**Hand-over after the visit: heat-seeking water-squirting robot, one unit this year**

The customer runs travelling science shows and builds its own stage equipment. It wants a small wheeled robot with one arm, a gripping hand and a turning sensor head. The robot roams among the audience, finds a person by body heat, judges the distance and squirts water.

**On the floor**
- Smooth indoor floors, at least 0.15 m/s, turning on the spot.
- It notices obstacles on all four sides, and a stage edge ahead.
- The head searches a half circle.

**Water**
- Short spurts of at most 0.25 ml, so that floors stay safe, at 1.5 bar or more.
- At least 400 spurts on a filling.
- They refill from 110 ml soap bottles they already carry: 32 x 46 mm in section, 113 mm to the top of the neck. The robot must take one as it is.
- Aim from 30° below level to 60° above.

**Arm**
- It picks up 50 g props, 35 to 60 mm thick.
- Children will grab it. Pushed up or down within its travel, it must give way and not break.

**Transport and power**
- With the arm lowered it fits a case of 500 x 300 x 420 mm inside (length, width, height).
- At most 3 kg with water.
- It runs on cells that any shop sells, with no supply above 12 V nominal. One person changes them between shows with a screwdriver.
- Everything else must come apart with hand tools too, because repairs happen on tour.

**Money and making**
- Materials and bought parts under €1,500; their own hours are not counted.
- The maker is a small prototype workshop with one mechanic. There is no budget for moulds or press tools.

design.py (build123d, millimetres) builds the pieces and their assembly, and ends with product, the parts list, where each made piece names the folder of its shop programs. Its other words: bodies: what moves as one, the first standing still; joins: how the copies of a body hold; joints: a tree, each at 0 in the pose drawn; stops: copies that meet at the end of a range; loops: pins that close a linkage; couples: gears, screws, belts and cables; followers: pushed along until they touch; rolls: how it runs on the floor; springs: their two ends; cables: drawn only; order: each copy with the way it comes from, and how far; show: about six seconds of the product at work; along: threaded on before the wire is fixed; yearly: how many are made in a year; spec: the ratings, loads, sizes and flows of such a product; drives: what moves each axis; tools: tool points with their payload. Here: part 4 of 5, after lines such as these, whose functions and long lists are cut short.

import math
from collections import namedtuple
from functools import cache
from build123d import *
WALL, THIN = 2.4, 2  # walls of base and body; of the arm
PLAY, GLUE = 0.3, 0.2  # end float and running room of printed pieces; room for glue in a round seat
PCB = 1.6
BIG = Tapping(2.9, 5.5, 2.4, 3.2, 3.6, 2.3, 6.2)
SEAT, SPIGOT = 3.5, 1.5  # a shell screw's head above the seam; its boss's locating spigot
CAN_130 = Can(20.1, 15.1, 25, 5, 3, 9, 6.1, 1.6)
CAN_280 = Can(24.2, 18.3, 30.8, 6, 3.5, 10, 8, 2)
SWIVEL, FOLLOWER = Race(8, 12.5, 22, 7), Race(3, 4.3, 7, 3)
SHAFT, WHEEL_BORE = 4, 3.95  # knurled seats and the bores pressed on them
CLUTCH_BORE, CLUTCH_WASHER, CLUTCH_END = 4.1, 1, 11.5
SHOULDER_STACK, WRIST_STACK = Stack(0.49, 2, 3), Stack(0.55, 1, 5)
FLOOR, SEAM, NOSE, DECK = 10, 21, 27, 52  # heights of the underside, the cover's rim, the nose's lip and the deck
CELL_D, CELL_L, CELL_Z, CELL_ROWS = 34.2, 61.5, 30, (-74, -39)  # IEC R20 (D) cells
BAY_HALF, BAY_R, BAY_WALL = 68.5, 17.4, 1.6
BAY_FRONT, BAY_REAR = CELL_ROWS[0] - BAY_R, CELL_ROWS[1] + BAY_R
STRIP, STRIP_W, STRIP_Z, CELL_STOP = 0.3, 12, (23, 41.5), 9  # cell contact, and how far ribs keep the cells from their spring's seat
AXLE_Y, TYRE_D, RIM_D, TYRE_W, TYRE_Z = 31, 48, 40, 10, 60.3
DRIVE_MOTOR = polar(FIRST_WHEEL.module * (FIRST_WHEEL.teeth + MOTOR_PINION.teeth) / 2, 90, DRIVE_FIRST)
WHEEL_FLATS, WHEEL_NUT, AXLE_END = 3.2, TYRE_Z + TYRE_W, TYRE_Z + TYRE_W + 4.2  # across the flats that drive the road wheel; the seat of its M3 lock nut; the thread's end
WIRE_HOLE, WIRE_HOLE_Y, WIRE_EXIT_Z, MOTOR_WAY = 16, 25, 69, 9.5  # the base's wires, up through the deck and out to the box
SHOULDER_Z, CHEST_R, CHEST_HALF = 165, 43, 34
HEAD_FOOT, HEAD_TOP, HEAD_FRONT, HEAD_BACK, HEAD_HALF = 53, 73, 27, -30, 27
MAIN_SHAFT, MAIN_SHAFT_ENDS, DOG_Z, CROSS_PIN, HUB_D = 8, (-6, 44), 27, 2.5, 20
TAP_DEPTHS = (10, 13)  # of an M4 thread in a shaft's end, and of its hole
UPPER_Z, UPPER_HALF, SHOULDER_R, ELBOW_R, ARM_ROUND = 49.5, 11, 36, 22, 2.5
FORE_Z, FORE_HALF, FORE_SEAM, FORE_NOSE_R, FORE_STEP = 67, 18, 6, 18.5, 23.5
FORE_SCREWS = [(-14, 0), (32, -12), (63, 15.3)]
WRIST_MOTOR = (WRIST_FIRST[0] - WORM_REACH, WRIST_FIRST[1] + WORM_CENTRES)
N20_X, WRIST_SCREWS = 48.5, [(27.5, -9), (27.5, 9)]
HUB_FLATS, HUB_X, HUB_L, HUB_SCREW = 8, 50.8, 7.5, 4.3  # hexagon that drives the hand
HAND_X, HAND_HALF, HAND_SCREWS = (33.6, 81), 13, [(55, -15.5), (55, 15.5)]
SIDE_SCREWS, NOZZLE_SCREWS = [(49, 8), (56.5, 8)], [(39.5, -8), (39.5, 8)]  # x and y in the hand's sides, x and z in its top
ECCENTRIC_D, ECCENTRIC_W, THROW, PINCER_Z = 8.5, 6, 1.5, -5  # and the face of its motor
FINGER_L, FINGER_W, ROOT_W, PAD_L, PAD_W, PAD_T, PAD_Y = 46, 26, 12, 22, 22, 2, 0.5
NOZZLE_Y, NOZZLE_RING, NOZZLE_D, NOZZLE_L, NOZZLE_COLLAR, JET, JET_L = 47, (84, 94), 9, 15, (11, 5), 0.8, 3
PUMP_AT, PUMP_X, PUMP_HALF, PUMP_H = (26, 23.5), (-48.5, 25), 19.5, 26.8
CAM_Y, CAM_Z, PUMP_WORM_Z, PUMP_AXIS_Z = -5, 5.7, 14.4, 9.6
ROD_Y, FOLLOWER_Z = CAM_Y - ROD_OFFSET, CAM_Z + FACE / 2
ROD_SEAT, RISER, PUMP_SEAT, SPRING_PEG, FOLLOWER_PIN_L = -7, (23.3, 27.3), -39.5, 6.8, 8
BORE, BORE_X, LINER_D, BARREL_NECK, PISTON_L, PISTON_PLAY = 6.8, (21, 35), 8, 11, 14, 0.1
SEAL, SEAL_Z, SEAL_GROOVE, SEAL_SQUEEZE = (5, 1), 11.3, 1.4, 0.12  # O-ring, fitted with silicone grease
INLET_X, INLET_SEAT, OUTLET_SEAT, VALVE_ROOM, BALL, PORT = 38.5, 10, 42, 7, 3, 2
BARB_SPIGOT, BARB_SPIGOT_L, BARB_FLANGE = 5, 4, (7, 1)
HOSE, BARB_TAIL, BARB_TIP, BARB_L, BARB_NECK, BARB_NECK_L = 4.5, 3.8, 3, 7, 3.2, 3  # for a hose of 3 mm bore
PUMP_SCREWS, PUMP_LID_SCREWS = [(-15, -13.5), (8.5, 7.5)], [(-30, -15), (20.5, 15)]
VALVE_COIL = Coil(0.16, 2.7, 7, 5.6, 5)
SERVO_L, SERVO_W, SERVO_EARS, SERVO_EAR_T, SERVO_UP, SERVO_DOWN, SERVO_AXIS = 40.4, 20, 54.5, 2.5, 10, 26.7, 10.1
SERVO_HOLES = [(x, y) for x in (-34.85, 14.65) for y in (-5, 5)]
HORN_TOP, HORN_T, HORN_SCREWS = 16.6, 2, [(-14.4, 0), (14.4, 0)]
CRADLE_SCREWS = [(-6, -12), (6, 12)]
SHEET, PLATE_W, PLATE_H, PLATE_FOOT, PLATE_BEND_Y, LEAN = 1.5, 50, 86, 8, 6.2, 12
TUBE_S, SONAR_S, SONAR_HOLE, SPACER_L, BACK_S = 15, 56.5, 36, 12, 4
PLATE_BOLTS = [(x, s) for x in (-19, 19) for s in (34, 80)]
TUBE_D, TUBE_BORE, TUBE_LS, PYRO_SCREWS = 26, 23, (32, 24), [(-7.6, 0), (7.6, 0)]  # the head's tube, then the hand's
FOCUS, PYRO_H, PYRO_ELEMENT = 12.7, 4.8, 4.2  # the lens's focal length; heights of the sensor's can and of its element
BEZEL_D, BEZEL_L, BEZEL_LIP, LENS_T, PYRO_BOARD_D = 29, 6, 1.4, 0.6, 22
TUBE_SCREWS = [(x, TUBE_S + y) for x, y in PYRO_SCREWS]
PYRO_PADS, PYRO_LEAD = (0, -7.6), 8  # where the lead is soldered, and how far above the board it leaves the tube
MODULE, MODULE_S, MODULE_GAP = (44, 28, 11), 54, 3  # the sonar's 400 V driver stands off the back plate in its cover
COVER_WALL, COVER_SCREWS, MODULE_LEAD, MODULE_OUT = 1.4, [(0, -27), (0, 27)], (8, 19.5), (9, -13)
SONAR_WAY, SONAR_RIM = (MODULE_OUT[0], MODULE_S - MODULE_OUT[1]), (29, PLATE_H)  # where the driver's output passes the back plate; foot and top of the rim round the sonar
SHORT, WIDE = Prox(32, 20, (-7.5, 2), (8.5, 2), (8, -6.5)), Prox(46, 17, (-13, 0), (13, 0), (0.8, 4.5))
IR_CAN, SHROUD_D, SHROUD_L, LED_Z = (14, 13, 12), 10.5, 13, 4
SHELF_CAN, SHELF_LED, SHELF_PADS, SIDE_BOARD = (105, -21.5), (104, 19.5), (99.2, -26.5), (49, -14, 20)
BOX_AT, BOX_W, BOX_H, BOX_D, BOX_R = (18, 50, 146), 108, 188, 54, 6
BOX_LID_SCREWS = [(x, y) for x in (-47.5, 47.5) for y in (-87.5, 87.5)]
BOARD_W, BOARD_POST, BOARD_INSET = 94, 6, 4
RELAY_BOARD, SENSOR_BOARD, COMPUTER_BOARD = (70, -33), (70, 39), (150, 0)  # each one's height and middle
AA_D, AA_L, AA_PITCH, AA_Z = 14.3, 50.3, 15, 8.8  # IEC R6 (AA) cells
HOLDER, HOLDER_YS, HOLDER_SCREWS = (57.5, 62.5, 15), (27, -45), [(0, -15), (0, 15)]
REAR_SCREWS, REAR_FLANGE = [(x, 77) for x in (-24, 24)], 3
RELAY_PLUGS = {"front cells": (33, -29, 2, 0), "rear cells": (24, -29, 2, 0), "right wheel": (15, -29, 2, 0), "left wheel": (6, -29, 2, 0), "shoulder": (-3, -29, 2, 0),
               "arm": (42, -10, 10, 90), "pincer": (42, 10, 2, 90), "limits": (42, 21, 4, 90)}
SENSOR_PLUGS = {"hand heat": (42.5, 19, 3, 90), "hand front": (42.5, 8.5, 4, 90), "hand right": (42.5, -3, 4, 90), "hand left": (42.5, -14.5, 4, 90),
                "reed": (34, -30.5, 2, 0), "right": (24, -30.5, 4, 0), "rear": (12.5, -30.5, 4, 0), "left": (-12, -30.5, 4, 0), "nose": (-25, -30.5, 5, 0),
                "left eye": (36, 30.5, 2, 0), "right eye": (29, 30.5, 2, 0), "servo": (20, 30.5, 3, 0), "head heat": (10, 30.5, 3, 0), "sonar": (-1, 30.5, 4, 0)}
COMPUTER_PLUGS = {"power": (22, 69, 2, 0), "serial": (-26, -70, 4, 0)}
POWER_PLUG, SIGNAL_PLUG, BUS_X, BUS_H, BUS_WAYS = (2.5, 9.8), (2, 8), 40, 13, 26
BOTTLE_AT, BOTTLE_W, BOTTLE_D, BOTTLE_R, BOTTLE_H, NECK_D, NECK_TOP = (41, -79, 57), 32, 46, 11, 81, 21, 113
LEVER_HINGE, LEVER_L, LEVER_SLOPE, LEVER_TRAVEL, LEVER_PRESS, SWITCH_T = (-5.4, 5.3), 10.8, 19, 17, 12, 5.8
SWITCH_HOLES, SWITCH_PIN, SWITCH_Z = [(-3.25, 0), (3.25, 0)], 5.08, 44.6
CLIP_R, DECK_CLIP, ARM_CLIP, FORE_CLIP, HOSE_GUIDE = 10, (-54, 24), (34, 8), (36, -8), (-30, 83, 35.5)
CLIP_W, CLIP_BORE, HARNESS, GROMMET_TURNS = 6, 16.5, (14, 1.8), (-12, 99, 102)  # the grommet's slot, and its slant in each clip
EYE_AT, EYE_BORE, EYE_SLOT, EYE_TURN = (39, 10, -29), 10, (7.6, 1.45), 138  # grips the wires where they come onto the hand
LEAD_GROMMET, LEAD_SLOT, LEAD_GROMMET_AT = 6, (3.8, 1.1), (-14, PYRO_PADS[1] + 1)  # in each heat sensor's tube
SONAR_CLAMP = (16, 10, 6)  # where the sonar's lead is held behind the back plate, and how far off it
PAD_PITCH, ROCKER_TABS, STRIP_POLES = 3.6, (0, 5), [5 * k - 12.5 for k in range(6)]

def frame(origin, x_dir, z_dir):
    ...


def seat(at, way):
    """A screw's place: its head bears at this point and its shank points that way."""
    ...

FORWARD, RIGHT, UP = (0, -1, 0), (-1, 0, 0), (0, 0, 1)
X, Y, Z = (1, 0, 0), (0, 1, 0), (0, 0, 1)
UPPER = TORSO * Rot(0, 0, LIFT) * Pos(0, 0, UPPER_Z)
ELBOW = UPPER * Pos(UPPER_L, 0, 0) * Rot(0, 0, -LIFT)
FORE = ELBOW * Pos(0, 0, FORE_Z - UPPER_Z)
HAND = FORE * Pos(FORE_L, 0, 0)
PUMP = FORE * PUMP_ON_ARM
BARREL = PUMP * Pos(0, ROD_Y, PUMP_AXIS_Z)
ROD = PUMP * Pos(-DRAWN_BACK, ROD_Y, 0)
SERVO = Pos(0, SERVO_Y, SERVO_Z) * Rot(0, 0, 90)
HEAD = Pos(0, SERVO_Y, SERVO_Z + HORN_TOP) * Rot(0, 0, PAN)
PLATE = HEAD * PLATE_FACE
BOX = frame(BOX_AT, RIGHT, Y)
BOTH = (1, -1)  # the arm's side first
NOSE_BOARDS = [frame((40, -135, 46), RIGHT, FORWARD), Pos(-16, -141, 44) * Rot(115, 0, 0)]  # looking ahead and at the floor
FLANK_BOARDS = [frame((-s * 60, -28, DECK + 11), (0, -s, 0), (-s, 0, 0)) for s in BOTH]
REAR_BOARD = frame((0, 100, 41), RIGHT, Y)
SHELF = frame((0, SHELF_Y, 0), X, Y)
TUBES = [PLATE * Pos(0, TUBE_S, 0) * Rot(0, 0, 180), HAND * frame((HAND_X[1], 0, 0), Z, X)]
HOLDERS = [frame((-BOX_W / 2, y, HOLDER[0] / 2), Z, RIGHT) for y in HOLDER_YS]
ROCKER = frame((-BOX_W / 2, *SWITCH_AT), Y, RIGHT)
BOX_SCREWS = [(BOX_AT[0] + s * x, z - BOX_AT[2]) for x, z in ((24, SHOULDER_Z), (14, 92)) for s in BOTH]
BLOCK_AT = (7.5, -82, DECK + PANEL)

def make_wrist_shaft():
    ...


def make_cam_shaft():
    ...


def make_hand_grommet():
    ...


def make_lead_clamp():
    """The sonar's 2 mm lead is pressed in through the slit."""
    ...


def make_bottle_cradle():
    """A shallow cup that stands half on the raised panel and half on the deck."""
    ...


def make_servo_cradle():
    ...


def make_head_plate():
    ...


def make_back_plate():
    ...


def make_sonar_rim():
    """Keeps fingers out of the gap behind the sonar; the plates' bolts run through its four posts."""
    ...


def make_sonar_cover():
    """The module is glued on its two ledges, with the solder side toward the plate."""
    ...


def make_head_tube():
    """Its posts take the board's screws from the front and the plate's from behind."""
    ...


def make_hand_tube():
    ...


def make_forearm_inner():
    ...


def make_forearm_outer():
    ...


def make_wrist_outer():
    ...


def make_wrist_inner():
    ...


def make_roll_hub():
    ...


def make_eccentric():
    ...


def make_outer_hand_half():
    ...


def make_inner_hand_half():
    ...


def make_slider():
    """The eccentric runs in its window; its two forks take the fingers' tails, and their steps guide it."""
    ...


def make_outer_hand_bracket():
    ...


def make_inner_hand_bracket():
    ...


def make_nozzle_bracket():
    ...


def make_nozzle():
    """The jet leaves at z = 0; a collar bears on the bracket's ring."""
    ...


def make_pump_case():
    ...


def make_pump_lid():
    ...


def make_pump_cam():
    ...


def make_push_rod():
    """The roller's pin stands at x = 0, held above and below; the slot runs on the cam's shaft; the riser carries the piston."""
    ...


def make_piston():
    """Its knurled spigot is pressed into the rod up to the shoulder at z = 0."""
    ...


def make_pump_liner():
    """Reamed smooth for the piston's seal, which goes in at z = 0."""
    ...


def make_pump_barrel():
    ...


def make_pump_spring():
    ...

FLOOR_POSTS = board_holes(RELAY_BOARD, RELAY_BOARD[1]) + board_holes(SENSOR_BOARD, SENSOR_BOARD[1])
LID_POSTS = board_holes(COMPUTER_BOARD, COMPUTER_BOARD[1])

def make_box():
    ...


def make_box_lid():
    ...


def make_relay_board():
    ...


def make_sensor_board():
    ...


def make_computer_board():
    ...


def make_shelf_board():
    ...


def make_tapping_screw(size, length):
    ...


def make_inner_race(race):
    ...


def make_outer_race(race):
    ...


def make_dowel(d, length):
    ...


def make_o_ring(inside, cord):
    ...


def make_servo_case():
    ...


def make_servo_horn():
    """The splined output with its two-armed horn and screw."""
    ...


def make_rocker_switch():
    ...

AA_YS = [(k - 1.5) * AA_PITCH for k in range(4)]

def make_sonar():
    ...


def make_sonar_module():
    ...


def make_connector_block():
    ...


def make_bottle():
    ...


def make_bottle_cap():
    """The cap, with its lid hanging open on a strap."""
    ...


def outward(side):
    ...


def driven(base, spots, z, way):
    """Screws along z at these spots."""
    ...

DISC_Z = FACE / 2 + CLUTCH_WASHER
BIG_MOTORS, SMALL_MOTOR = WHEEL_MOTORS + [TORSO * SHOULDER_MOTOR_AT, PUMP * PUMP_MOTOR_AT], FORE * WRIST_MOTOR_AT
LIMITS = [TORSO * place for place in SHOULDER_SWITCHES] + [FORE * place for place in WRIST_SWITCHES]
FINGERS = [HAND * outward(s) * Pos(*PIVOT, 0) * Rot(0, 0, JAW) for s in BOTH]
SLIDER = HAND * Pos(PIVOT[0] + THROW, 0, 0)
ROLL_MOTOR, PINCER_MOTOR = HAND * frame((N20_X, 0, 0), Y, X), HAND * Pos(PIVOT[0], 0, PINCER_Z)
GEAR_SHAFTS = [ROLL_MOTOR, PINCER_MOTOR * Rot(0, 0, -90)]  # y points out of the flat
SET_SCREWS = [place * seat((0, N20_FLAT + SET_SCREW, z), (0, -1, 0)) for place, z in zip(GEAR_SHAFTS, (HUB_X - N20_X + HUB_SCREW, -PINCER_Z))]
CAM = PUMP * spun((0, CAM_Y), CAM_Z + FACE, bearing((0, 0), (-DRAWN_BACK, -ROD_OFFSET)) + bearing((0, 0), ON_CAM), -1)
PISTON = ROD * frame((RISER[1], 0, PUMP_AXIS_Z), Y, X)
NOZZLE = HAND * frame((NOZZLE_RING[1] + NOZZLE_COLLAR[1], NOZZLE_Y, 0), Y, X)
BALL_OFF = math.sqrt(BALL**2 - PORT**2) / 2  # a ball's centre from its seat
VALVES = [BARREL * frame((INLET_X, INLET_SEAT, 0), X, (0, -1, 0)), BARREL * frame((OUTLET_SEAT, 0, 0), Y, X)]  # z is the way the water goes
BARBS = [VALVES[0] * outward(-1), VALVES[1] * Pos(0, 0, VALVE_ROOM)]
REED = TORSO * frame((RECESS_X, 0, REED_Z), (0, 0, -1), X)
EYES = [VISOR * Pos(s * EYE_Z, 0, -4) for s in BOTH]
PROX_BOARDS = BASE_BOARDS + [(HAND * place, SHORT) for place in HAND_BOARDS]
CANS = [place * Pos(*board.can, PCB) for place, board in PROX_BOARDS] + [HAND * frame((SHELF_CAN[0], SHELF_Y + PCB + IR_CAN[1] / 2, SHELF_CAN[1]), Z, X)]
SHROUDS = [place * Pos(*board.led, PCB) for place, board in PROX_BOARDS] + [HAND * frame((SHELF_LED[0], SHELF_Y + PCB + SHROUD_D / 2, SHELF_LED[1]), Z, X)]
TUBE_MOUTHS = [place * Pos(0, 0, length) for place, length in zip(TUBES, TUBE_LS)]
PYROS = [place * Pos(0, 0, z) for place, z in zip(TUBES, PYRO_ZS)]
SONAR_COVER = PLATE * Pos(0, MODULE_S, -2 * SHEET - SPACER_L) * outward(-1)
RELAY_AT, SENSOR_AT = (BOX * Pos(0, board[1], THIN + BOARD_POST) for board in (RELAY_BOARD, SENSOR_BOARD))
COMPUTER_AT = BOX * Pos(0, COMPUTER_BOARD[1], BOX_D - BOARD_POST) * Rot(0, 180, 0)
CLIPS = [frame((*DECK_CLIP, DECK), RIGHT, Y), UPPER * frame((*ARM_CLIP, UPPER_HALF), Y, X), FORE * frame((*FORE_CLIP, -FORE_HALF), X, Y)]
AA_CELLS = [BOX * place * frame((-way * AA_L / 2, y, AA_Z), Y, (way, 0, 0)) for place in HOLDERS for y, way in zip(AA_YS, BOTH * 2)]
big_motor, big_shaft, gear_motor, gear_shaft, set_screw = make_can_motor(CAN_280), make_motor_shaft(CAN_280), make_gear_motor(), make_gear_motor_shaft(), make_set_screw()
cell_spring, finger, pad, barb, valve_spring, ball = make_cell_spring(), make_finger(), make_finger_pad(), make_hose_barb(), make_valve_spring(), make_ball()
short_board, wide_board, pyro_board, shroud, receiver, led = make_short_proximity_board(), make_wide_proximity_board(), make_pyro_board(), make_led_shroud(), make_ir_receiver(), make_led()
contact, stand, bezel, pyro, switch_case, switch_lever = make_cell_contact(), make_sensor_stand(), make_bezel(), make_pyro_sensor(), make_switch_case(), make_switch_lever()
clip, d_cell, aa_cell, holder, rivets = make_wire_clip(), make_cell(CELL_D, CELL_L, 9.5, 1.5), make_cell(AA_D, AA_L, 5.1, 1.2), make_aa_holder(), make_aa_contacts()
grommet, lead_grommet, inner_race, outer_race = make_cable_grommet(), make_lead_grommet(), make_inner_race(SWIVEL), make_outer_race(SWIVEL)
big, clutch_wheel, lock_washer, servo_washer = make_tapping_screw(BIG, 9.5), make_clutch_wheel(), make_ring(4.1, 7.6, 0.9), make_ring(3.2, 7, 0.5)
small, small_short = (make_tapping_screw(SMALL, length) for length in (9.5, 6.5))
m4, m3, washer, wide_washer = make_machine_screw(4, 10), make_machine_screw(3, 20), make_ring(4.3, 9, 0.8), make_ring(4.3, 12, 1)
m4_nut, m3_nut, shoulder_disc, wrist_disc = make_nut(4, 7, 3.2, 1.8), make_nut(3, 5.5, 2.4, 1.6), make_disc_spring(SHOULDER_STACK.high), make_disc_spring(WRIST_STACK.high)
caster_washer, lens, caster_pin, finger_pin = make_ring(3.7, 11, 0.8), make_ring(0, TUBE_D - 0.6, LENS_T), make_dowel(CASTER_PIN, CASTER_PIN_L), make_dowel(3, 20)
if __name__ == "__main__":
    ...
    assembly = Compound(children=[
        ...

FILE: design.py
        ELBOW * seat((0, 0, -UPPER_HALF - 1.9), Z) * m4,  # Elbow screw-1
        FORE * make_forearm_inner(),  # Forearm inner-1
        FORE * make_forearm_outer(),  # Forearm outer-1
        *[place * small for place in driven(FORE, FORE_SCREWS, FORE_SEAM + SEAT, -1)],  # Forearm screw
        HAND * make_wrist_shaft(),  # Wrist shaft-1
        HAND * make_wrist_outer(),  # Wrist outer-1
        HAND * make_wrist_inner(),  # Wrist inner-1
        *[place * small for place in driven(HAND, WRIST_SCREWS, SEAT, -1)],  # Wrist screw
        ROLL_MOTOR * gear_motor,  # Roll motor-1
        GEAR_SHAFTS[0] * gear_shaft,  # Roll motor shaft-1
        GEAR_SHAFTS[0] * Pos(0, 0, HUB_X - N20_X) * make_roll_hub(),  # Roll hub-1
        HAND * make_outer_hand_half(),  # Outer hand half-1
        HAND * make_inner_hand_half(),  # Inner hand half-1

        *[place * small for place in driven(HAND, HAND_SCREWS, SEAT, -1)],  # Hand screw
        PINCER_MOTOR * gear_motor,  # Hand motor-1
        GEAR_SHAFTS[1] * gear_shaft,  # Hand motor shaft-1
        GEAR_SHAFTS[1] * Pos(0, THROW, -PINCER_Z - ECCENTRIC_W / 2) * make_eccentric(),  # Eccentric-1
        *[place * set_screw for place in SET_SCREWS],  # Set screw
        SLIDER * make_slider(),  # Slider-1
        *[place * finger for place in FINGERS],  # Finger
        *[place * frame((FINGER_L - PAD_L / 2, PAD_Y, 0), X, (0, -1, 0)) * pad for place in FINGERS],  # Finger pad
        *[place * Pos(0, 0, -10) * finger_pin for place in FINGERS],  # Finger pin
        HAND * make_outer_hand_bracket(),  # Outer hand bracket-1
        HAND * make_inner_hand_bracket(),  # Inner hand bracket-1
        *[place * small_short for s in BOTH for place in driven(HAND, SIDE_SCREWS, s * (HAND_HALF + THIN), -s)],  # Hand bracket screw
        HAND * frame(EYE_AT, Y, X) * Rot(0, 0, EYE_TURN) * make_hand_grommet(),  # Hand grommet-1
        HAND * SHELF * make_shelf_board(),  # Shelf board-1
        HAND * make_nozzle_bracket(),  # Nozzle bracket-1
        *[HAND * seat((x, HAND_HALF + THIN, z), (0, -1, 0)) * small_short for x, z in NOZZLE_SCREWS],  # Nozzle bracket screw
        NOZZLE * make_nozzle(),  # Nozzle-1
        PUMP * make_pump_case(),  # Pump case-1
        PUMP * make_pump_lid(),  # Pump lid-1
        *[place * small_short for place in driven(PUMP, PUMP_SCREWS, THIN, -1)],  # Pump screw
        *[place * small_short for place in driven(PUMP, PUMP_LID_SCREWS, PUMP_H + THIN, -1)],  # Pump lid screw
        PUMP * Pos(0, CAM_Y, 0) * make_cam_shaft(),  # Cam shaft-1
        CAM * make_pump_cam(),  # Pump cam-1
        ROD * make_push_rod(),  # Push rod-1
        ROD * Pos(0, 0, FOLLOWER_Z - FOLLOWER_PIN_L / 2 - 0.1) * make_dowel(FOLLOWER.bore, FOLLOWER_PIN_L),  # Follower pin-1
        ROD * Pos(0, 0, FOLLOWER_Z - FOLLOWER.width / 2) * make_inner_race(FOLLOWER),  # Follower inner ring-1
        ROD * Pos(0, 0, FOLLOWER_Z - FOLLOWER.width / 2) * make_outer_race(FOLLOWER),  # Follower outer ring-1
        PISTON * make_piston(),  # Piston-1
        PISTON * Pos(0, 0, SEAL_Z) * make_o_ring(*SEAL),  # Piston seal-1
        PUMP * frame((PUMP_SEAT, ROD_Y, FOLLOWER_Z), Y, X) * make_pump_spring(),  # Pump spring-1
        BARREL * make_pump_barrel(),  # Pump barrel-1
        BARREL * frame((BORE_X[0], 0, 0), Y, X) * make_pump_liner(),  # Pump liner-1
        *[place * Pos(0, 0, BALL_OFF) * ball for place in VALVES],  # Valve ball
        *[place * Pos(0, 0, VALVE_ROOM - VALVE_COIL.fitted) * valve_spring for place in VALVES],  # Valve spring
        *[place * barb for place in BARBS],  # Hose barb
        Pos(BOTTLE_AT) * make_bottle_cradle(),  # Bottle cradle-1
        Pos(BOTTLE_AT) * make_bottle(),  # Bottle-1
        Pos(BOTTLE_AT) * make_bottle_cap(),  # Bottle cap-1
        SERVO * make_servo_cradle(),  # Servo cradle-1
        *[place * big for place in driven(Location(), CRADLE_SCREWS, SHOULDER_Z + HEAD_TOP + WALL, -1)],  # Cradle screw
        SERVO * make_servo_case(),  # Servo-1
        *[SERVO * Pos(*spot, SERVO_EAR_T) * servo_washer for spot in SERVO_HOLES],  # Servo washer
        *[place * big for place in driven(SERVO, SERVO_HOLES, SERVO_EAR_T + 0.5, -1)],  # Servo screw
        HEAD * Pos(0, 0, -HORN_TOP) * make_servo_horn(),  # Servo horn-1
        HEAD * make_head_plate(),  # Head plate-1
        *[place * small_short for place in driven(HEAD, HORN_SCREWS, SHEET, -1)],  # Horn screw
        PLATE * Pos(0, SONAR_S, -SHEET) * make_sonar(),  # Sonar-1
        PLATE * Pos(0, 0, -2 * SHEET - SPACER_L) * make_back_plate(),  # Back plate-1
        SONAR_COVER * Pos(0, 0, MODULE_GAP) * Rot(0, 0, -90) * make_sonar_module(),  # Sonar module-1
        SONAR_COVER * make_sonar_cover(),  # Sonar cover-1
        *[place * small_short for place in driven(SONAR_COVER, COVER_SCREWS, THIN, -1)],  # Sonar cover screw
        PLATE * Pos(0, 0, -SHEET - SPACER_L) * make_sonar_rim(),  # Sonar rim-1
        *[PLATE * Pos(*spot, 0) * m3 for spot in PLATE_BOLTS],  # Plate bolt
        *[PLATE * Pos(*spot, -2 * SHEET - SPACER_L) * outward(-1) * m3_nut for spot in PLATE_BOLTS],  # Plate nut
        TUBES[0] * make_head_tube(),  # Head tube-1
        TUBES[1] * make_hand_tube(),  # Hand tube-1
        *[place * pyro_board for place in PYROS],  # Pyro board
        *[place * Pos(0, 0, PCB) * pyro for place in PYROS],  # Pyro sensor
        *[screw * small_short for place in PYROS for screw in driven(place, PYRO_SCREWS, PCB, -1)],  # Pyro screw
        *[place * small_short for place in driven(PLATE, TUBE_SCREWS, -SHEET, 1)],  # Head tube screw
        *[place * lead_grommet for place in [*(board * frame((*LEAD_GROMMET_AT, PYRO_LEAD), Y, X) for board in PYROS), PLATE * frame((*SONAR_WAY, -2 * SHEET - SPACER_L - 2.7), Y, Z)]],  # Lead grommet
        PLATE * Pos(*SONAR_CLAMP[:2], -2 * SHEET - SPACER_L) * outward(-1) * make_lead_clamp(),  # Lead clamp-1
        *[place * lens for place in TUBE_MOUTHS],  # Lens
        *[place * Pos(0, 0, LENS_T) * bezel for place in TUBE_MOUTHS],  # Bezel
        *[place * stand for place in FLANK_BOARDS],  # Sensor stand
        *[place * wide_board for place in NOSE_BOARDS],  # Wide proximity board
        *[place * short_board for place, _ in PROX_BOARDS[2:]],  # Short proximity board
        *[place * receiver for place in CANS],  # IR receiver
        *[place * shroud for place in SHROUDS[:5]],  # Base shroud
        *[place * shroud for place in SHROUDS[5:]],  # Hand shroud
        *[place * Pos(0, 0, LED_Z) * led for place in SHROUDS],  # IR LED
        *[place * clip for place in CLIPS],  # Wire clip
        *[place * Pos(0, CLIP_R, -CLIP_W / 2) * Rot(0, 0, turn) * grommet for place, turn in zip(CLIPS, GROMMET_TURNS)],  # Cable grommet
        Pos(BLOCK_AT) * make_connector_block(),  # Connector block-1
        BOX * make_box(),  # Box-1
        *[BOX * seat((*spot, THIN), (0, 0, -1)) * make_tapping_screw(BIG, 16) for spot in BOX_SCREWS],  # Box screw
        *[place * big for place in driven(Location(), REAR_SCREWS, DECK - REAR_FLANGE, 1)],  # Bracket screw
        BOX * Pos(0, 0, BOX_D) * make_box_lid(),  # Box lid-1
        *[place * big for place in driven(BOX, BOX_LID_SCREWS, BOX_D + WALL, -1)],  # Box lid screw
        RELAY_AT * make_relay_board(),  # Relay board-1
        SENSOR_AT * make_sensor_board(),  # Sensor board-1
        COMPUTER_AT * make_computer_board(),  # Computer board-1
        *[place * small_short for place in driven(BOX, FLOOR_POSTS, THIN + BOARD_POST + PCB, -1) + driven(BOX, LID_POSTS, BOX_D - BOARD_POST - PCB, 1)],  # Board screw
        BOX * ROCKER * make_rocker_switch(),  # Master switch-1
        *[BOX * place * holder for place in HOLDERS],  # AA holder
        *[BOX * place * rivets for place in HOLDERS],  # AA contacts
        *[screw * small_short for place in HOLDERS for screw in driven(BOX * place, HOLDER_SCREWS, 1.4, -1)],  # Holder screw
        *[place * aa_cell for place in AA_CELLS],  # AA cell
    ])


# ---------------------------------------------------------------- wires and hoses
# A route is a list of corners (body, point); where several wires run together, each has a lane of its own.
def route(body, *corners, place=Location()):
    return [(body, (place * Pos(*corner)).position) for corner in corners]


def legs(corners):
    return [(b - a).normalized() for (_, a), (_, b) in zip(corners, corners[1:])]


def lanes(corners, count, pitch, across, lift=0):
    """Routes side by side; they start spread along across, and keep their order round each corner."""
    ways, side, spread = legs(corners), Vector(across), [[] for _ in range(count)]
    side = (side - ways[0] * side.dot(ways[0])).normalized()
    for (body, point), u, v in zip(corners, ways[:1] + ways, ways + ways[-1:]):
        after = side - (u + v) * (side.dot(v) / (1 + u.dot(v)))
        middle, side = (side + after).normalized(), after
        for k, lane in enumerate(spread):
            lane.append((body, point + middle * (k - (count - 1) / 2) * pitch + (u + v).normalized().cross(middle) * lift))
    return spread


def joined(*stretches):
    return [sum(parts, []) for parts in zip(*stretches)]


def ends(body, place, spots, lead):
    """The last leg of each wire: it comes to its terminal from lead."""
    return [route(body, Vector(spot) + Vector(lead), spot, place=place) for spot in spots]


def plug(board, spot, kind, count=None):
    """The first leg of each wire, out of its plug."""
    (x, y, _, turn), (pitch, high), count = spot, kind, count or spot[2]
    pins = [((k - (count - 1) / 2) * pitch, 0, PCB + high) for k in range(count)]
    return [lane[::-1] for lane in ends("base", board * Pos(x, y, 0) * Rot(0, 0, turn), pins, (0, 0, 17.5 - high))]


def cable(d, colour, corners):
    """Rounds each corner; between two bodies the cable hangs in a free loop."""
    ways = legs(corners)
    room = [(b - a).length * (0.95 if k in (0, len(ways) - 1) else 0.48) for k, ((_, a), (_, b)) in enumerate(zip(corners, corners[1:]))]
    through = [(*corners[0], ways[0])]
    for k, (body, point) in enumerate(corners[1:-1]):
        cut = min(room[k], room[k + 1])
        through += [(body, point + way * reach, way) for way, reach, (other, _) in ((ways[k], -cut, corners[k]), (ways[k + 1], cut, corners[k + 2])) if other == body]
    through.append((*corners[-1], ways[-1]))
    return {"d": d, "finish": f"{colour} plastic", "through": [[body, [round(v, 2) for v in point], [round(v, 3) for v in way]] for body, point, way in through]}


def wires(d, colours, *stretches):
    return [cable(d, colour, lane) for colour, lane in zip(colours, joined(*stretches))]


def pair(corners, across):
    return lanes(corners, 2, WIRE, across)


def tabs(body, place, can, lead):
    return ends(body, place, [(s * can.d / 3, 0, 0.6 - can.body - can.tabs) for s in BOTH], lead)


def switch_pins(body, place):
    return ends(body, place, [(s * SWITCH_PIN, -4.7, SWITCH_T / 2) for s in BOTH], (0, -7, 0))


def pads(body, place, spot, rise=16):
    return ends(body, place, [(spot[0] + (k - 1.5) * PAD_PITCH, spot[1], PCB) for k in range(4)], (0, 0, rise))


def relay_plug(name):
    return plug(RELAY_AT, RELAY_PLUGS[name], POWER_PLUG)


def sensor_plug(name, count=None):
    return plug(SENSOR_AT, SENSOR_PLUGS[name], SIGNAL_PLUG, count)


def sensor_wires(name, colours, x, *stretches):
    """A sensor's thin wires: from its plug they drop through the box at x."""
    return wires(FINE, colours, sensor_plug(name), [on_base((x - k * FINE, 79, 92)) for k in range(len(colours))], *stretches)


def four(corners, across):
    return lanes(corners, 4, FINE, across)


def on_base(*corners):
    return route("base", *corners)


def on_forearm(*corners):
    return route("forearm", *corners, place=FORE)


def on_hand(*corners):
    return route("hand", *corners, place=HAND)


def on_head(*corners):
    return route("head", *corners, place=PLATE)


WIRE, HEAVY, FINE, LEAD = 1.2, 1.6, 0.8, 2  # hook-up wire, battery wire, sensor wire, sheathed lead
RED, JET_BLACK, CREAM, YELLOW, AMBER, BROWN, AZURE, GREY = "#c81e14", "#141414", "#eeeae0", "#e8c020", "#e06a18", "#3c2414", "#2c58b0", "#8c8c8c"
RAINBOW = [BROWN, RED, AMBER, YELLOW, "#2e8040", AZURE, "#703c90", GREY, CREAM, JET_BLACK]
PROX_COLOURS = [RED, JET_BLACK, CREAM, BROWN]  # supply, ground, chopped LED, signal

# The arm's harness leaves the box's slot, loops at the shoulder's axis and crosses under the upper arm to the elbow's; a clip and its grommet grip it on each link.
ARM_ROUTE = (on_base((-22, 76, 70), (DECK_CLIP[0], 76, 68), (DECK_CLIP[0], 46, DECK + CLIP_R), (DECK_CLIP[0], -2, DECK + CLIP_R), (-49, -8, 104), (-71, -4, 126), (-71, 4, 160))
             + route("upper arm", *((ARM_CLIP[0] + x, ARM_CLIP[1], UPPER_HALF + CLIP_R) for x in (-20, 20)), (58, -42, 18), (62, -42, -22), (84, -16, -24), place=UPPER)
             + on_forearm((6, -10, -40), (10, 20, -34), (FORE_CLIP[0], 20, -FORE_HALF - CLIP_R), (FORE_CLIP[0], -40, -FORE_HALF - CLIP_R), (62, -34, -44), (74, -8, -37)))
ARM_RIBBON, ARM_LEADS = lanes(ARM_ROUTE, 10, WIRE, Y, -FINE / 2), lanes(ARM_ROUTE, 17, FINE, Y, WIRE / 2)
# The hand's wires hang in a loop that is long enough for pitch and roll together, and pass its eye in two layers.
HAND_LOOP = on_hand((-4, 12, -54), (20, EYE_AT[1], -52), (24, *EYE_AT[1:]), (54, *EYE_AT[1:]))
HAND_LEADS = joined(ARM_LEADS, lanes(HAND_LOOP, 9, FINE, Y, FINE / 2) + lanes(HAND_LOOP, 8, FINE, Y, -FINE / 2))
PEDESTAL_WAY = lanes(on_base((0, 74, WIRE_EXIT_Z), (0, WIRE_HOLE_Y, WIRE_EXIT_Z), (0, WIRE_HOLE_Y, 46.5)), 8, HEAVY, RIGHT)
DECK_WAY = lanes(on_base((-22, 64, 66), (-42, 64, 64), (-42, 42, 56)), 10, 1, Y)
SIDE_WAY = lanes(on_base((52, 60, 64), (86, 60, 62), (72, 34, 55)), 9, FINE, Y)


def cell_wires():
    """Each row of D cells to the relay board, which joins them in the middle; the AA cells through the master switch to the computer."""
    front_plus, front_minus, rear_minus, rear_plus = ((s * (BAY_HALF - 0.2), y, STRIP_Z[1] + 0.5) for y in CELL_ROWS for s in BOTH)
    row, outer = BAY_REAR + 0.5, BAY_HALF + 2
    to_front = [on_base((s * 0.8, row + 2, 46.6), (s * outer, row + 2, 46.6), (s * outer, -50, 45), end) for s, end in ((1, front_plus), (-1, front_minus))]
    to_rear = [on_base((s * 2.4, row, 45), (s * outer, row, 45.2), (s * outer, row - 8, 45.2), end) for s, end in ((-1, rear_plus), (1, rear_minus))]
    (upper_minus, upper_plus), (lower_minus, lower_plus) = (ends("base", BOX * place, [(-HOLDER[0] / 2 - 0.4, y, AA_Z) for y in AA_YS[::3]], (-9, 0, 0)) for place in HOLDERS)
    live, switched = ends("base", BOX * ROCKER, [(x, 0, -16) for x in ROCKER_TABS[::-1]], (0, 0, -8))
    feed, ground = plug(COMPUTER_AT, COMPUTER_PLUGS["power"], POWER_PLUG)
    return [
        *wires(HEAVY, [RED, JET_BLACK], relay_plug("front cells"), PEDESTAL_WAY[3:5], to_front),
        *wires(HEAVY, [JET_BLACK, AZURE], relay_plug("rear cells"), PEDESTAL_WAY[5:1:-3], to_rear),
        cable(WIRE, CREAM, lower_plus[::-1] + on_base((72, 40, 140)) + upper_minus),
        cable(WIRE, AMBER, upper_plus[::-1] + on_base((86, 42, 206), (80, 56, 212), (80, 57, 226), (46, 57, 226)) + live),
        cable(WIRE, AMBER, switched[::-1] + on_base((40, 72, 204), (36, 72, 150), (22, 74, 150), (24, 77, 204)) + feed[::-1]),  # these two hang in loops, so that the lid can be laid aside
        cable(WIRE, JET_BLACK, lower_minus[::-1] + on_base((80, 42, 66), (78, 59, 65.5), (48, 59, 65.5), (48, 80, 72), (46, 78, 196), (56, 76, 196), (56, 76, 150), (44, 72, 150), (43, 76, 204)) + ground[::-1]),
    ]


def base_wires():
    """Wheel and shoulder motors, the shoulder's switches and the two ribbons between the boards."""
    brushes, top = [AXLE_Y - DRIVE_MOTOR[0] + s * CAN_280.d / 3 for s in BOTH], PCB + BUS_H
    right, left = ([on_base((x, y, 46.5), (x, y, 36)) for y in brushes] for x in (-3, 3))
    limits = joined(relay_plug("limits"), [on_base((-14 - k * WIRE, 81, 90)) for k in range(4)])
    return [
        *wires(WIRE, [RED, JET_BLACK], relay_plug("right wheel"), PEDESTAL_WAY[6:], right),
        *wires(WIRE, [RED, JET_BLACK], relay_plug("left wheel"), PEDESTAL_WAY[:2], left),
        *wires(WIRE, [YELLOW, BROWN], relay_plug("shoulder"), pair(on_base((4, 72, 72.5), (0, 36, 72.5)), RIGHT), tabs("base", BIG_MOTORS[2], CAN_280, (0, 22, 0))[::-1]),
        *wires(WIRE, [JET_BLACK, BROWN], limits[:2], DECK_WAY[:2], pair(on_base((-42, 36, 90), (-43, 44, 170), (-44, 54, 216)), Y), switch_pins("base", LIMITS[0])),
        *wires(WIRE, [JET_BLACK, BROWN], limits[2:], DECK_WAY[2:4], pair(on_base((-42, 16, 66), (-41, -10, 92)), Y), switch_pins("base", LIMITS[1])),
        *(core for board, middle in ((RELAY_AT, RELAY_BOARD[1]), (SENSOR_AT, SENSOR_BOARD[1])) for core in wires(WIRE, [RED] + (BUS_WAYS - 1) * [GREY], lanes(
            route("base", (-BUS_X, 0, top), (-10, 0, top), place=board) + route("base", (10, middle, top), (BUS_X, middle, top), place=COMPUTER_AT), BUS_WAYS, 1.27, UP))),
    ]


def arm_wires():
    """The ribbon's five pairs: pump, upper wrist switch, roll motor, lower wrist switch, wrist motor. Then the hand's four sensors and the pincer's motor."""
    brushes = [WRIST_MOTOR[1] - s * CAN_130.d / 3 for s in BOTH]
    pairs = [
        *joined(pair(on_forearm((70, 10, -25), (40, 26, -24), (-8, 36, -26), (-36, 38, -20)), Y), tabs("forearm", BIG_MOTORS[3], CAN_280, (0, 0, -9))),
        *joined(pair(on_forearm((80, 4, -28), (76, 23, -24), (56, 23, -16), (55, 23, 22)), X), switch_pins("forearm", LIMITS[2])),
        *joined(pair(route("wrist", (6, 6, -34), (24, -8, -32), (22, -24, -16), (22, -24, 0), place=HAND), Z), ends("wrist", ROLL_MOTOR, [(3.5, 1.1, -26.4), (-3.5, -1.1, -26.4)], (-12, 0, 0))),
        *joined(pair(on_forearm((76, -4, -27), (66, -27, -24), (52, -27, 0), (50, -22, 21)), X), switch_pins("forearm", LIMITS[3])),
        *joined(pair(on_forearm((66, -2, -25), (44, -29, -20), (12, -34, FORE_SEAM), (12, -12, FORE_SEAM)), Y), [on_forearm((12, y, FORE_SEAM), (18.6, y, FORE_SEAM)) for y in brushes]),
    ]
    return [
        *wires(WIRE, RAINBOW, relay_plug("arm"), ARM_RIBBON, pairs),
        *sensor_wires("hand heat", [RED, CREAM, YELLOW], -20, HAND_LEADS[:3], lanes(on_hand((68, 17, -28), (86, 16, -30)), 3, WIRE, Y), tube_pads("hand", PYROS[1])),
        *sensor_wires("hand front", PROX_COLOURS, -17, HAND_LEADS[3:7], lanes(on_hand((70, 12, -32), (88, 6, -29)), 4, 2 * FINE, Y), pads("hand", HAND * SHELF, (SHELF_PADS[0], -SHELF_PADS[1]), 22)),
        *sensor_wires("hand right", PROX_COLOURS, -14, HAND_LEADS[7:11], four(on_hand((56, 22.5, -25), (56, 22.5, 28), (55.5, 10, 38)), Y), pads("hand", PROX_BOARDS[5][0], SHORT.pads)),
        *sensor_wires("hand left", PROX_COLOURS, -11, HAND_LEADS[11:15], four(on_hand((55, 10, -43), (42.5, 8, -43)), X), pads("hand", PROX_BOARDS[6][0], SHORT.pads)),
        *wires(FINE, [RED, JET_BLACK], relay_plug("pincer"), [on_base((-20 - k * FINE, 81, 92)) for k in range(2)], HAND_LEADS[15:], pair(on_hand((60, 10, -42), (66, 8, -42)), Y),
               ends("hand", PINCER_MOTOR, [(s * 3.5, 0, -26.6) for s in BOTH], (0, 0, -9))),
    ]


def tube_pads(body, board):
    x, y = PYRO_PADS
    return [route(body, (-21, y + 1 + WIRE * k, PYRO_LEAD), (x + PAD_PITCH * k, y + 1 + WIRE * k, PYRO_LEAD), (x + PAD_PITCH * k, y, PCB), place=board) for k in (-1, 0, 1)]


def deck_wires():
    """The reed switch and the base's five proximity sensors; the nose's two share the terminal strip, whose poles 1, 2 and 4 carry supply, ground and the chopped line."""
    poles = [route("base", (x, 0, 5.5), (x, -2, 13), place=Pos(BLOCK_AT)) for x in STRIP_POLES]
    feeds = [route("base", (x, 0, 17), (x, 2, 5.5), place=Pos(BLOCK_AT)) for x in STRIP_POLES]
    reed = route("base", (-30, -6, 6), (-16.5, -4.8, 4.5), place=REED)
    return [
        *sensor_wires("reed", [CREAM, CREAM], -12, DECK_WAY[4:6], pair(on_base((-39, 6, 70), (-35, -24, 100), (-30, -42, 118), (-31, -44, 142)) + reed, X)),
        *sensor_wires("right", PROX_COLOURS, -8, DECK_WAY[6:], four(on_base((-68, 40, 55), (-75, 0, 56)), X), pads("base", FLANK_BOARDS[0], SHORT.pads)),
        *sensor_wires("rear", PROX_COLOURS, -2, four(on_base((-12, 84, 68), (-20, 96, 66), (-20, 96, 44), (-24, 112, 40), (-20, 118, 34)), RIGHT), pads("base", REAR_BOARD, SHORT.pads)),
        *sensor_wires("left", PROX_COLOURS, 32, SIDE_WAY[5:], pads("base", FLANK_BOARDS[1], SHORT.pads)),
        *sensor_wires("nose", [RED, JET_BLACK, YELLOW, AMBER, CREAM], 42, SIDE_WAY[:5],
                      lanes(on_base((80, 10, 53), (82, -60, 53), (79, -132, 38), (56, -122, 44), (28, -114, 50), (16, -100, 64)), 5, FINE, UP), [feeds[k] for k in (1, 2, 4, 5, 0)]),
        *wires(WIRE, [RED, JET_BLACK, YELLOW, AMBER], [poles[k] for k in (1, 2, 4, 5)], lanes(on_base((14, -104, 62), (12, -134, 54), (14, -150, 40), (30, -150, 38)), 4, WIRE, X),
               pads("base", NOSE_BOARDS[0], WIDE.pads, 8)),
        *wires(WIRE, [RED, JET_BLACK, YELLOW, CREAM], [poles[k] for k in (1, 2, 4, 0)], lanes(on_base((-6, -102, 56), (-26, -128, 58), (-24, -156, 58)), 4, WIRE, X), pads("base", NOSE_BOARDS[1], WIDE.pads, 8)),
    ]


def head_wires():
    """The eyes, the servo, the head's heat sensor and the sonar."""
    (x, y, high), (u, v), face = SONAR_CLAMP, MODULE_LEAD, MODULE_GAP + PCB
    sonar_lead = on_head(*((x, y + s * 22, -2 * SHEET - SPACER_L - high) for s in (-1, 0.5))) + route("head", (x - 4, v + 14, 34), (u, v, 34), (u, v, face), place=SONAR_COVER)
    back = -2 * SHEET - SPACER_L  # the sonar's wires pass the back plate and lie in a loop behind the sonar, so that the cover can be laid aside
    sonar_feed = on_head((*SONAR_WAY, back - MODULE_GAP), (*SONAR_WAY, back + 0.1), (*SONAR_WAY, back + 6.4), (-13, 66, back + 4.5), (-13, 46, back + 4.5), (10, 46, -SHEET - 6))
    servo_lead = route("base", (28, 0, 4 - SERVO_DOWN), (SERVO_AXIS, 0, 4 - SERVO_DOWN), place=SERVO)
    return [
        *(wire for s, led, name in zip(BOTH, EYES, ("left eye", "right eye")) for wire in wires(
            WIRE, [RED, JET_BLACK], sensor_plug(name), pair(on_base((-s * 1.3, 74, 227), (-s * 1.3, 22, 227), (-s * 4, 10, 218.5), (-s * 7, -5, 218.5)), RIGHT), ends("base", led, [(1.3, 0, -3.6), (-1.3, 0, -3.6)], (0, 0, -5)))),
        *wires(WIRE, [AZURE, RED, AMBER], plug(SENSOR_AT, SENSOR_PLUGS["servo"], POWER_PLUG), lanes(on_base((-1, 72, 231), (-1, 42, 231), (-30, 36, 236), (-8, 38, 266)) + servo_lead, 3, WIRE, RIGHT)),
        *wires(WIRE, [CREAM, YELLOW, CREAM], sensor_plug("head heat"), lanes(on_base((3, 74, 230), (3, 40, 230), (21, 34, 243), (20, -12, 245), (17, 0, 270)) + on_head((25, -14, 24)), 3, WIRE, RIGHT), tube_pads("head", PYROS[0])),
        *wires(LEAD, [JET_BLACK], sensor_plug("sonar", 1), [on_base((40, 78, 229), (56, 60, 229), (92, 60, 229), (80, 34, 252), (30, 30, 250), (16, 26, 262)) + sonar_lead]),
        *wires(WIRE, [CREAM, CREAM], pair(sonar_feed, Plane(PLATE).y_dir)),
    ]


def hoses():
    """From the bottle's floor behind the neck, through its guide and in a slack loop to the pump; and on to the nozzle, in a bow that lets the hand pitch and roll."""
    (x, y, floor), (guide_x, guide_z) = BOTTLE_AT, (-HOSE_GUIDE[2], SHOULDER_Z + HOSE_GUIDE[1])
    inlet, outlet = (route("forearm", (0, 0, BARB_SPIGOT_L + 1), (0, 0, reach), place=place) for place, reach in zip(BARBS, (46, 30)))
    suction = on_base((x, y, floor + 3), (x, y, floor + NECK_TOP + 22), (57, -48, 222), (54, 40, 204), (guide_x, 47, 219), (guide_x, 47, guide_z), (guide_x, -14, guide_z),
                      (12, -46, 247), (-22, -70, 226)) + on_forearm((6, 18, -42), (46, 6, -64)) + inlet[::-1]
    delivery = outlet + on_forearm((104, 36, -34), (108, 50, -58)) + on_hand((50, 50, -48), (56, 47, -28)) + route("hand", (0, 0, -NOZZLE_L - 28), (0, 0, -NOZZLE_L), place=NOZZLE)
    return [cable(HOSE, CREAM, suction), cable(HOSE, CREAM, delivery)]


# ---------------------------------------------------------------- product
def many(name, last, first=1):
    return [f"{name}-{k}" for k in range(first, last + 1)]


def at(place, *point):
    return [round(v, 3) for v in (place * Pos(*point)).position]


def way(place, *direction):
    return [round(v, 4) for v in (place * Pos(*direction)).position - place.position]


def made(name, material, finish, **more):
    return {name: {"folder": name.lower().replace(" ", "_"), "material": material, "finish": finish, **more}}


def bought(name, kind, finish=None, material=None, grams=None, **more):
    facts = {"bought": kind, "finish": finish, "material": material, "grams": grams, **more}
    return {name: {key: value for key, value in facts.items() if value}}


def each(names, entry, *facts, **more):
    return {key: value for name in names for key, value in entry(name, *facts, **more).items()}


def hinge(name, on, place, point=(0, 0, 0), axis=Z, moves=None, **more):
    return {"name": name, "type": "hinge", "on": on, "moves": moves or name, "at": at(place, *point), "axis": way(place, *axis), **more}


def slide(name, on, place, axis, travel, **more):
    return {**hinge(name, on, place, axis=axis, range=list(travel), **more), "type": "slide"}


def couple(follows, drive, ratio, *between):
    return {"follows": follows, "drive": drive, "ratio": ratio, "between": list(between)}


def put(copies, place=None, direction=None, travel=30, **more):
    """A step of the assembly: the copies come from that direction of that place."""
    step = {"put": [copies] if isinstance(copies, str) else copies, **more}
    return {**step, "from": way(place, *direction), "travel": travel} if direction else step


def group(name, *steps):
    return {"group": name, "steps": list(steps)}


def tapped(d, pitch, start, end, male=False):
    return [{"male": male, "d": d, "pitch": pitch, "from": [0, 0, start], "to": [0, 0, end]}]


WORLD, BACK, DOWN, NEG_Y = Location(), (-1, 0, 0), (0, 0, -1), (0, -1, 0)
WHITE, BLUE, BLACK, ORANGE = "#ece8dc plastic", "#1c2150 plastic", "#161618 plastic", "#d2461a plastic"

MOTOR_280, MOTOR_130 = "small brushed DC motor 280, 3 V, 9000 rpm, knurled shaft", "small brushed DC motor 130, 3 V, 12000 rpm, knurled shaft"
N20_SLOW, N20_FAST = (f"micro metal gear motor N20, 3 V, {rpm} rpm, 3 mm D shaft" for rpm in (15, 60))
SERVO_UNIT = "radio-control servo 40 x 20 x 37 with two-armed horn, 5 V, 0.8 A, 0.33 N m"
LIMIT_SWITCH, AA_HOLDER = "lever microswitch 12.8 x 6.5 x 5.8, changeover, 3 A, solder pins", "battery holder 4 x AA, 57.5 x 62.5 x 15, 6 V"
SIDES = [("right", 1, 1), ("left", 2, -1)]

PIECES = {
    **each(["Cover", "Pedestal", "Right torso", "Left torso", "Shoulder drum", "Upper arm inner", "Upper arm outer", "Forearm inner", "Forearm outer", "Wrist outer", "Wrist inner",
            "Lower switch bracket", "Nozzle bracket", "Bottle cradle", "Bezel", "Slider", "Detent ring", "Sonar cover", "Sonar rim"], made, "PA12", WHITE),
    **each(["Tray", "Battery door", "Box", "Box lid"], made, "PA12", BLUE),
    **each(["Right gearcase", "Left gearcase", "Right gearcase lid", "Left gearcase lid", "Road wheel", "Caster fork", "Caster bracket", "Sensor stand", "Servo cradle", "Head tube", "Hand tube",
            "Outer hand bracket", "Inner hand bracket", "Pump case", "Pump lid", "Push rod", "Wire clip", "Lead clamp"], made, "PA12", BLACK),
    **each(["Outer hand half", "Inner hand half", "Finger"], made, "PA12", ORANGE),
    **made("Upper switch bracket", "PA12", "#e2c79c plastic"),
    **made("Base shroud", "PA12", "#4a3420 plastic", folder="led_shroud"),
    **made("Hand shroud", "PA12", WHITE, folder="led_shroud"),
    **made("Pump barrel", "resin", WHITE),
    **each(["Gear wheel", "Clutch wheel", "First wheel", "Bull gear", "Caster roller", "Pump cam"], made, "acetal (POM)", "white plastic"),
    **made("Nozzle", "ABS", "white plastic"),
    **each(["Arbor", "Motor pinion", "Worm", "Hose barb", "Piston", "Pump liner", "Roll hub", "Eccentric"], made, "brass C360", "brass"),
    **each(["Bull arbor", "Wrist arbor"], made, "brass C360", "brass", threads=tapped(SHAFT, 0.7, -CLUTCH_END, -DISC_Z, True)),
    **each(["Wrist shaft", "Cam shaft"], made, "stainless steel 303", "stainless steel"),
    **made("Axle", "stainless steel 303", "stainless steel", threads=tapped(3, 0.5, AXLE_END, WHEEL_NUT - PLAY, True)),
    **made("Shoulder shaft", "stainless steel 303", "stainless steel", threads=tapped(4, 0.7, MAIN_SHAFT_ENDS[1], MAIN_SHAFT_ENDS[1] - TAP_DEPTHS[0])),
    **made("Elbow pin", "stainless steel 303", "stainless steel", threads=tapped(4, 0.7, UPPER_Z - UPPER_HALF - FORE_Z, UPPER_Z - UPPER_HALF - FORE_Z + TAP_DEPTHS[0])),
    **each(["Head plate", "Back plate"], made, "aluminium 5052-H32", "white paint"),
    **made("Visor", "acrylic", "black plastic"),
    **each(["Tyre", "Finger pad", "Cable grommet", "Hand grommet", "Lead grommet"], made, "rubber", "black rubber"),
    **made("Cell contact", "phosphor bronze", "bronze"), **made("Cell spring", "spring steel", "nickel"),
    **each(["Detent spring", "Pump spring", "Valve spring"], made, "stainless steel 304", "stainless steel"),
    **each(["Relay board", "Sensor board", "Computer board", "Pyro board", "Shelf board"], made, "FR4", "#17381f plastic"),
    **each(["Short proximity board", "Wide proximity board"], made, "FR4", "#4a1c10 plastic"),
    **bought("Large motor", MOTOR_280, "zinc steel", "steel", 41), **bought("Large motor shaft", MOTOR_280, "steel", "steel", 0.3),
    **bought("Small motor", MOTOR_130, "zinc steel", "steel", 16.6), **bought("Small motor shaft", MOTOR_130, "steel", "steel", 0.3),
    **bought("Roll motor", N20_SLOW, "zinc steel", "steel", 9.5), **bought("Roll motor shaft", N20_SLOW, "steel", "steel", 0.6),
    **bought("Hand motor", N20_FAST, "zinc steel", "steel", 9), **bought("Hand motor shaft", N20_FAST, "steel", "steel", 0.6),
    **bought("Servo", SERVO_UNIT, "black plastic", "pa6, glass-filled", 39), **bought("Servo horn", SERVO_UNIT, "black plastic", "pom", 3),
    **bought("Limit switch", LIMIT_SWITCH, "black plastic", "pbt", 0.5), **bought("Limit lever", LIMIT_SWITCH, "stainless steel", "stainless steel 301", 0.1),
    **bought("Reed switch", "alarm reed switch, surface mount, 0.5 A, closes at 2 mT", WHITE, "ABS", 4), **bought("Magnet", "MAGNET 15x5"),
    **bought("Master switch", "red snap-in rocker switch 15 x 10.5 for a 13.5 x 8.5 cut-out, 3 A", "#d01c14 plastic", "pa66", 2),
    **bought("D cell", "alkaline cell D (LR20), 1.5 V", "#2a2a2a paint", "steel", 140), **bought("AA cell", "CELL AA", "#1a1a1a paint"),
    **bought("AA holder", AA_HOLDER, "black plastic", "PP", 13), **bought("AA contacts", AA_HOLDER, "brass", "brass", 3),
    **bought("Eye LED", "LED 5", "#ff2010 plastic"), **bought("IR LED", "LED 5", "#40304a plastic"),
    **bought("IR receiver", "infrared receiver module 40 kHz, 5 V, in a metal can", "#4c463c steel", "steel", 3),
    **bought("Pyro sensor", "pyroelectric sensor with amplifier, TO-5, 5 V", "nickel", "steel", 1),
    **bought("Lens", f"Fresnel lens 25.4 for heat sensors, focal length {FOCUS}", "#b8b4a8 plastic", "HDPE", 0.3),
    **bought("Sonar", "electrostatic sonar transducer 43 mm", "#d8ccb0 paint", "steel", 8), **bought("Sonar module", "sonar ranging module 5 V", "green plastic", "FR4", 14),
    **bought("Connector block", "terminal strip 6-way, 3 A", "white plastic", "pa66", 6),
    **bought("Bottle", "soap bottle 110 ml", "#f6f4ee plastic", "PET", 16), **bought("Bottle cap", "soap bottle 110 ml", "#e6e2d8 plastic", "PP", 4),
    **each(["Swivel outer ring", "Swivel inner ring"], bought, "BEARING 608"), **each(["Follower outer ring", "Follower inner ring"], bought, "BEARING 683"),
    **bought("Follower pin", "ISO2338 3x8"), **bought("Piston seal", "ORING 5x1"), **bought("Valve ball", "BALL 3", "stainless steel", "stainless steel 316"),
    **bought("Set screw", "ISO4026 M3x3"),
    **bought("Caster pin", "ISO2338 3x14"), **bought("Finger pin", "ISO2338 3x20"), **bought("Gear pin", "ISO2338 2.5x24"), **bought("Dog pin", "ISO2338 2.5x16"),
    **bought("Shoulder washer", "ISO7089 M4"), **bought("Servo washer", "ISO7089 M3"), **bought("Lock washer", "spring lock washer M4, DIN 127 B, 4.1 x 7.6 x 0.9", "zinc steel", "steel", 0.2),
    **each(["Elbow washer", "Clutch washer"], bought, "large washer ISO7093 M4, 12 x 1", "zinc steel", "steel", 0.8), **bought("Caster washer", "large washer ISO7093 M3.5, 11 x 0.8", "zinc steel", "steel", 0.5),
    **each(["Shoulder disc spring", "Wrist disc spring"], bought, "disc spring DIN 2093 A, 8 x 4.2 x 0.4, 210 N", "blackened steel", "spring steel 51CrV4", 0.11, flexible=True),
    **bought("Clutch nut", "ISO10511 M4"),
    **each(["Shoulder screw", "Elbow screw"], bought, "ISO7045 M4x10"), **bought("Plate bolt", "ISO7045 M3x20"), **each(["Plate nut", "Wheel nut"], bought, "ISO10511 M3"),
    **each(["Door screw", "Tray screw", "Drive screw", "Caster screw", "Torso screw", "Waist screw", "Drum screw", "Upper arm screw", "Cradle screw", "Servo screw", "Bracket screw", "Box lid screw"],
           bought, "TAPPING 2.9x9.5"),
    **each(["Gearcase screw", "Forearm screw", "Wrist screw", "Hand screw"], bought, "TAPPING 2.2x9.5"),
    **each(["Reed screw", "Pump screw", "Pump lid screw", "Holder screw", "Board screw", "Hand bracket screw", "Nozzle bracket screw", "Switch bracket screw", "Horn screw", "Pyro screw",
            "Head tube screw", "Sonar cover screw"], bought, "TAPPING 2.2x6.5"),
    **bought("Pedestal screw", "TAPPING 2.9x13"), **bought("Box screw", "TAPPING 2.9x16"),
}

PROX_NAMES = many("Wide proximity board", 2) + many("Short proximity board", 5) + ["Shelf board-1"]
SHROUD_NAMES = many("Base shroud", 5) + many("Hand shroud", 3)
PROX_PARTS = [[board, f"IR receiver-{k}", SHROUD_NAMES[k - 1], f"IR LED-{k}"] for k, board in enumerate(PROX_NAMES, 1)]
PYRO_PARTS = [[f"{tube}-1", f"Pyro board-{k}", f"Pyro sensor-{k}", *many("Pyro screw", 2 * k, 2 * k - 1), f"Lead grommet-{k}", f"Lens-{k}", f"Bezel-{k}"] for k, tube in enumerate(["Head tube", "Hand tube"], 1)]
# A clutch's parts turn as one body, clamped by their nut
CLUTCH_PARTS = [["Bull arbor-1", "Clutch washer-1", "Clutch wheel-1", "Clutch washer-2", *many("Shoulder disc spring", SHOULDER_STACK.nested * SHOULDER_STACK.series), "Clutch nut-1"],
                ["Wrist arbor-1", "Clutch washer-3", "Clutch wheel-2", "Clutch washer-4", *many("Wrist disc spring", WRIST_STACK.series), "Clutch nut-2"]]

BODIES = {
    "base": ["Tray-1"],
    **{f"{side} wheel": [f"Axle-{k}", f"Gear wheel-{2 * k - 1}", f"Road wheel-{k}", f"Tyre-{k}", f"Wheel nut-{k}"] for side, k, _ in SIDES},
    **{f"{side} second": [f"Arbor-{2 * k - 1}", f"Gear wheel-{2 * k}"] for side, k, _ in SIDES},
    **{f"{side} first": [f"Arbor-{2 * k}", f"First wheel-{k}"] for side, k, _ in SIDES},
    **{f"{side} motor": [f"Large motor shaft-{k}", f"Motor pinion-{k}"] for side, k, _ in SIDES},
    **{f"{end} caster": [f"{part}-{k}" for part in ("Caster fork", "Caster pin", "Caster washer", "Caster screw", "Swivel inner ring")] for k, end in ((1, "front"), (2, "rear"))},
    "front roller": ["Caster roller-1"], "rear roller": ["Caster roller-2"],
    "upper arm": ["Upper arm inner-1", "Upper arm outer-1", *many("Upper arm screw", 4), "Shoulder shaft-1", "Bull gear-1", "Gear pin-1", "Dog pin-1", "Shoulder washer-1", "Shoulder screw-1",
                  "Lock washer-1", "Magnet-1", "Detent spring-1", "Wire clip-2", "Cable grommet-2"],
    "shoulder second": CLUTCH_PARTS[0], "shoulder first": ["Arbor-5", "First wheel-3"], "shoulder motor": ["Large motor shaft-3", "Worm-1"],
    "detent": ["Detent ring-1"],
    "forearm": ["Forearm inner-1", "Forearm outer-1", *many("Forearm screw", 3), "Elbow pin-1", "Elbow washer-1", "Lock washer-2", "Elbow screw-1", "Wire clip-3", "Cable grommet-3",
                "Small motor-1", "Large motor-4", *many("Limit switch", 4, 3), "Pump case-1", "Pump lid-1", *many("Pump screw", 2), *many("Pump lid screw", 2), "Pump barrel-1", "Pump liner-1",
                "Pump spring-1", *many("Valve spring", 2), *many("Hose barb", 2)],
    "wrist": ["Wrist shaft-1", "Gear wheel-5", "Wrist outer-1", "Wrist inner-1", *many("Wrist screw", 2), "Roll motor-1"],
    "wrist second": CLUTCH_PARTS[1], "wrist first": ["Arbor-6", "First wheel-4"], "wrist motor": ["Small motor shaft-1", "Worm-2"],
    "hand": ["Outer hand half-1", "Inner hand half-1", *many("Hand screw", 2), "Roll motor shaft-1", "Roll hub-1", "Set screw-1", "Hand motor-1", *many("Finger pin", 2),
             "Outer hand bracket-1", "Inner hand bracket-1", *many("Hand bracket screw", 4), "Hand grommet-1", "Nozzle bracket-1", "Nozzle-1", *many("Nozzle bracket screw", 2),
             *PYRO_PARTS[1], *(copy for parts in PROX_PARTS[5:] for copy in parts)],
    "eccentric": ["Hand motor shaft-1", "Eccentric-1", "Set screw-2"], "slider": ["Slider-1"],
    "upper finger": ["Finger-1", "Finger pad-1"], "lower finger": ["Finger-2", "Finger pad-2"],
    "pump": ["Cam shaft-1", "Pump cam-1", "First wheel-5"], "pump motor": ["Large motor shaft-4", "Worm-3"],
    "piston": ["Push rod-1", "Piston-1", "Piston seal-1", "Follower pin-1", "Follower inner ring-1"], "follower": ["Follower outer ring-1"],
    "inlet valve": ["Valve ball-1"], "outlet valve": ["Valve ball-2"],
    "head": ["Servo horn-1", "Head plate-1", *many("Horn screw", 2), "Sonar-1", "Back plate-1", "Sonar module-1", "Sonar cover-1", *many("Sonar cover screw", 2), "Lead clamp-1",
             "Sonar rim-1", "Lead grommet-3", *many("Plate bolt", 4), *many("Plate nut", 4), *PYRO_PARTS[0], *many("Head tube screw", 2)],
    **{f"limit lever {k}": [f"Limit lever-{k}"] for k in (1, 2, 3, 4)},
}
